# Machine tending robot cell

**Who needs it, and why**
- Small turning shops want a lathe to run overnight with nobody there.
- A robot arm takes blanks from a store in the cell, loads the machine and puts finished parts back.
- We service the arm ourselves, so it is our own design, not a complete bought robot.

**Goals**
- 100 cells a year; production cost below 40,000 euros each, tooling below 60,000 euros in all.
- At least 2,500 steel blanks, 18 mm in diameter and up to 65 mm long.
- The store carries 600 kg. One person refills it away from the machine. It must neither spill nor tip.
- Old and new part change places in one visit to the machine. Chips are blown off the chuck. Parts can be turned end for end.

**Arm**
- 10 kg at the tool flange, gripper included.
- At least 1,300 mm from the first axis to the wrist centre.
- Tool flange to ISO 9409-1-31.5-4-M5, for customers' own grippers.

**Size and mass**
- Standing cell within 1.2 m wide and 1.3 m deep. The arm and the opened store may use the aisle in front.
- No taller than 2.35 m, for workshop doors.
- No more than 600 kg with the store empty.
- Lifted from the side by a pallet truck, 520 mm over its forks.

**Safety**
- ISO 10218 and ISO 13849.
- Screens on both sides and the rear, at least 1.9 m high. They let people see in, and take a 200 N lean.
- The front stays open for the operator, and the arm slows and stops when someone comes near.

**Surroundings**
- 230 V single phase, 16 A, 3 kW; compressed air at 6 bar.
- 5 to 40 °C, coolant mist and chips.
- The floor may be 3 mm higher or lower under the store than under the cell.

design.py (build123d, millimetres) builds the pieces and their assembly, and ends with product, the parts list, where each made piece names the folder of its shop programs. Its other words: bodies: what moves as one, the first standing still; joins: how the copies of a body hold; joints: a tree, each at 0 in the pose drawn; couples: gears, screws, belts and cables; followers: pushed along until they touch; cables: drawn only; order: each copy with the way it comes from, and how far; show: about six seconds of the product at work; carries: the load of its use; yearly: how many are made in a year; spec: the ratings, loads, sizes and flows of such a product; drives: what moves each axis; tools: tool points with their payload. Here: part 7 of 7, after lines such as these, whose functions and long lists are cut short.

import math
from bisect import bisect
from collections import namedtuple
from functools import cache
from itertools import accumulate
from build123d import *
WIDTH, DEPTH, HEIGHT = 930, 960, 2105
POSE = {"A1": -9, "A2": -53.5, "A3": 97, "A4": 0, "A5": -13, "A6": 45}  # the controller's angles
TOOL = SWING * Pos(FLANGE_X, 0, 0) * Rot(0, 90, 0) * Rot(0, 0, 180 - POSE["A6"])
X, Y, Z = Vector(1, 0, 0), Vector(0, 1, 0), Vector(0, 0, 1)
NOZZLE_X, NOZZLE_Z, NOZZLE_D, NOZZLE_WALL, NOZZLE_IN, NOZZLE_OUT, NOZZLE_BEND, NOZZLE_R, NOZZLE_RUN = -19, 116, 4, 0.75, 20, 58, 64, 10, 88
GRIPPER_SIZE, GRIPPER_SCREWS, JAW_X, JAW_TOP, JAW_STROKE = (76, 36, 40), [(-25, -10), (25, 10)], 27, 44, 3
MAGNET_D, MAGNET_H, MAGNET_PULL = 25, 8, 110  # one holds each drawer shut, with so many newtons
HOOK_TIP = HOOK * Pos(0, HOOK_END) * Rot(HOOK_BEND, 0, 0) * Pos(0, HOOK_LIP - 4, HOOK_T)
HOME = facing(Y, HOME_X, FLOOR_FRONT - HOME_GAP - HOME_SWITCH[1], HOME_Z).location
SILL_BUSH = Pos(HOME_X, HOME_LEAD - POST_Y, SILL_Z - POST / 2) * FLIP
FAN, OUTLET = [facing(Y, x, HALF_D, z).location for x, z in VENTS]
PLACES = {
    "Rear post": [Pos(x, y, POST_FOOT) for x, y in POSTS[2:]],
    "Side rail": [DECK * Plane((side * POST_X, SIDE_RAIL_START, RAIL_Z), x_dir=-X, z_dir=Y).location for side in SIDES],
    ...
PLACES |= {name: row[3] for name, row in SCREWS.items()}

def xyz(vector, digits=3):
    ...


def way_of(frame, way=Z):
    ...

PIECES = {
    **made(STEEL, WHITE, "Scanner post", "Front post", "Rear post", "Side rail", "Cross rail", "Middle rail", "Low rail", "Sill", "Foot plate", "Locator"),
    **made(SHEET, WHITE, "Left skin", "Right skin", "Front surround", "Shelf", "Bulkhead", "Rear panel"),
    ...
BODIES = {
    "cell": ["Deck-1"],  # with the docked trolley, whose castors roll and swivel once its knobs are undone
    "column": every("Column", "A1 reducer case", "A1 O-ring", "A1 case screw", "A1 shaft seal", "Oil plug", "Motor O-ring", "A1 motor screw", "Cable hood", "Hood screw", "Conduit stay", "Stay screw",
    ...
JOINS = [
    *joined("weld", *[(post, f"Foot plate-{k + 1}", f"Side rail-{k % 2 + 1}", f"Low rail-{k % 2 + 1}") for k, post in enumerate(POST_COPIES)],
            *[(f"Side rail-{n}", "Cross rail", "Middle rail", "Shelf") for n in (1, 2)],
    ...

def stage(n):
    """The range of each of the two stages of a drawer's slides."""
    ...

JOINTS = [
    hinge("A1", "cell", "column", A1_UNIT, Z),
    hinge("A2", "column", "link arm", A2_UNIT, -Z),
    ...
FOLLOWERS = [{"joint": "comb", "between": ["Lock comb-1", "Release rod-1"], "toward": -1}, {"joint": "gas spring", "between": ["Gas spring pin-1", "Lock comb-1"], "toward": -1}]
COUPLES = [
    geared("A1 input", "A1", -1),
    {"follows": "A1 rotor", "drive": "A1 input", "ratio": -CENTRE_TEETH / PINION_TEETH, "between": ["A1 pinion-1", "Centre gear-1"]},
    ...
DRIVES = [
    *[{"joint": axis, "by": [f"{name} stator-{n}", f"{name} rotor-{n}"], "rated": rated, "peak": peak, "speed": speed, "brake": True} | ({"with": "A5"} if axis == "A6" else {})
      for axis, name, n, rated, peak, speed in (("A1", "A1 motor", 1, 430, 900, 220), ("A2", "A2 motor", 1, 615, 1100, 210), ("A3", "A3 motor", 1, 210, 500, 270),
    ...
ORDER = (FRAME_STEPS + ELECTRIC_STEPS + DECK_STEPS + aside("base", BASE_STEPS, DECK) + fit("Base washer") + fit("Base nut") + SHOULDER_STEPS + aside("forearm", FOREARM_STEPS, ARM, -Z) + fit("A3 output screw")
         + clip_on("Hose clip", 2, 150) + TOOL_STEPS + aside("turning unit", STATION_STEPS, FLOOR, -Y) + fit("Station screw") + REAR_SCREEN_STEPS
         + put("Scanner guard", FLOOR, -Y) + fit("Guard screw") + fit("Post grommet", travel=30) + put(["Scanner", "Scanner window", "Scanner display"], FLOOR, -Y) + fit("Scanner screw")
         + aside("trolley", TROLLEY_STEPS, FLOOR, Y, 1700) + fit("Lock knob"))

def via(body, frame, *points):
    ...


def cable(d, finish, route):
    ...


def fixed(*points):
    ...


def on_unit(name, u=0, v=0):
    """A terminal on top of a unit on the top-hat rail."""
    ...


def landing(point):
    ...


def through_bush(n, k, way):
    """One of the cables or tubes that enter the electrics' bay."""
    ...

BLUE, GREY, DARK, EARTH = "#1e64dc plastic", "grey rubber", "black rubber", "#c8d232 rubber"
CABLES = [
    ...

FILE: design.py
    cable(4, GREY, via("cell", HOME, (0, 0, 0), (0, 0, -3)) + via("cell", SILL_BUSH, (0, 0, -24), (0, 0, -6), (0, 0, 2))
          + fixed((306, -450, 80), (334, -420, 72), (385, -406, 70), (428, -396, 80), (450, -386, 140), (450, -380, 260), (448, -258, 762), (408, -66, 996), (306, 16, 1028))
          + through_bush(1, 3, -1) + fixed((250, 124, 1056), (242, 215, 1085), (233, 305, 1116)) + landing(on_unit("Safety controller", 25, -22))),
    cable(3, DARK, via("cell", FAN, (0, 0, 0), (0, 0, -3)) + fixed((-200, 460, 1070), (-60, 458, 1085), (60, 452, 1120), (116, 408, 1130)) + landing(on_unit("Power supply", -10, 25))),
]


def reach(angles, seconds, **more):
    return {"move": {axis: angle - POSE[axis] for axis, angle in zip(POSE, angles)} | more, "seconds": seconds}


def pull(out):
    return {f"{name} 5": out for name in ("left rail", "right rail", "drawer")}


def grip(first, stroke):
    return {"move": {f"jaw {first}": stroke, f"jaw {first + 1}": stroke}, "seconds": 0.2}


# The hook draws the fifth drawer out to its detents, one gripper takes an 18 mm blank, and the arm swings to the machine, where the grippers change places.
# The ranges are the bare arm's. With its conduit on, moves are taught with A6 between 0 and 180, and the wrist turns over where the tool must face the other way.
OVER_BLANK = (13.6, -37.8, 125.3, 14, -57.6, -0.7)
SHOW = [
    reach((9.7, -37.6, 122.6, 180, -5, 99.7), 0.9),
    reach((9.5, -31.4, 118.1, 180, -3.3, 99.5), 0.3),
    reach((8.1, -32.4, 108.5, 180, -13.9, 98.1), 0.25, **pull(62)),
    reach((7.1, -31.3, 97.3, 180, -24.1, 97.1), 0.25, **pull(124)),
    reach((6.4, -28.2, 84.3, 180, -33.9, 96.4), 0.25, **pull(stage(5)[1])),
    reach((6.6, -39.8, 92.9, 180, -36.9, 96.6), 0.3),
    reach(OVER_BLANK, 0.8, **grip(1, JAW_STROKE)["move"]),
    reach((13.2, -27.5, 118, 13.1, -60.5, 0.1), 0.3),
    grip(1, 0),
    reach(OVER_BLANK, 0.3),
    reach((-32, -55, 85, 0, -45, 0), 0.9, turner=180, **grip(3, JAW_STROKE)["move"]),
    grip(3, 0),
    reach((-32, -55, 85, 0, -45, 180), 0.6),
    grip(1, JAW_STROKE),
    reach(POSE.values(), 0.7, turner=0),
]

product = {
    "name": "Machine tending cell with six-axis arm and ten-drawer trolley",
    "yearly": 100,
    "pieces": PIECES,
    "bodies": BODIES,
    "joins": JOINS,
    "joints": JOINTS,
    "couples": COUPLES,
    "followers": FOLLOWERS,
    "drives": DRIVES,
    # The arm's 10 kg are rated at its flange and include the tool; the grippers drawn hold blanks to 1.2 kg
    "tools": [{"on": "A6 reducer output-1", "at": xyz(TOOL.position), "payload_kg": 10}],
    "cables": CABLES,
    "order": ORDER,
    "show": SHOW,
    "carries": [{"on": ["Drawer tray-5"], "newtons": 600}],
    "spec": {"size": [None, None, HEIGHT], "grams": 480000, "volts": 230, "watts": 3000, "mates": [["A6 reducer output-1", "PCD 31.5"]],
             "loads": [{"on": "Drawer hook-1", "newtons": MAGNET_PULL, "way": xyz(way_of(HOOK_TIP, -Z)), "at": xyz(HOOK_TIP.position)}],
             "flows": [{"of": "air", "bar": 6, "in": xyz((PLACES["Air fitting"][4] * Pos(0, 0, -2)).position), "bore": 2,
                        "out": xyz((PLACES["Nozzle"][0] * Pos(NOZZLE_OUT, NOZZLE_R) * Rot(0, 0, NOZZLE_BEND) * Pos(NOZZLE_RUN - 2, -NOZZLE_R)).position)}]},
}
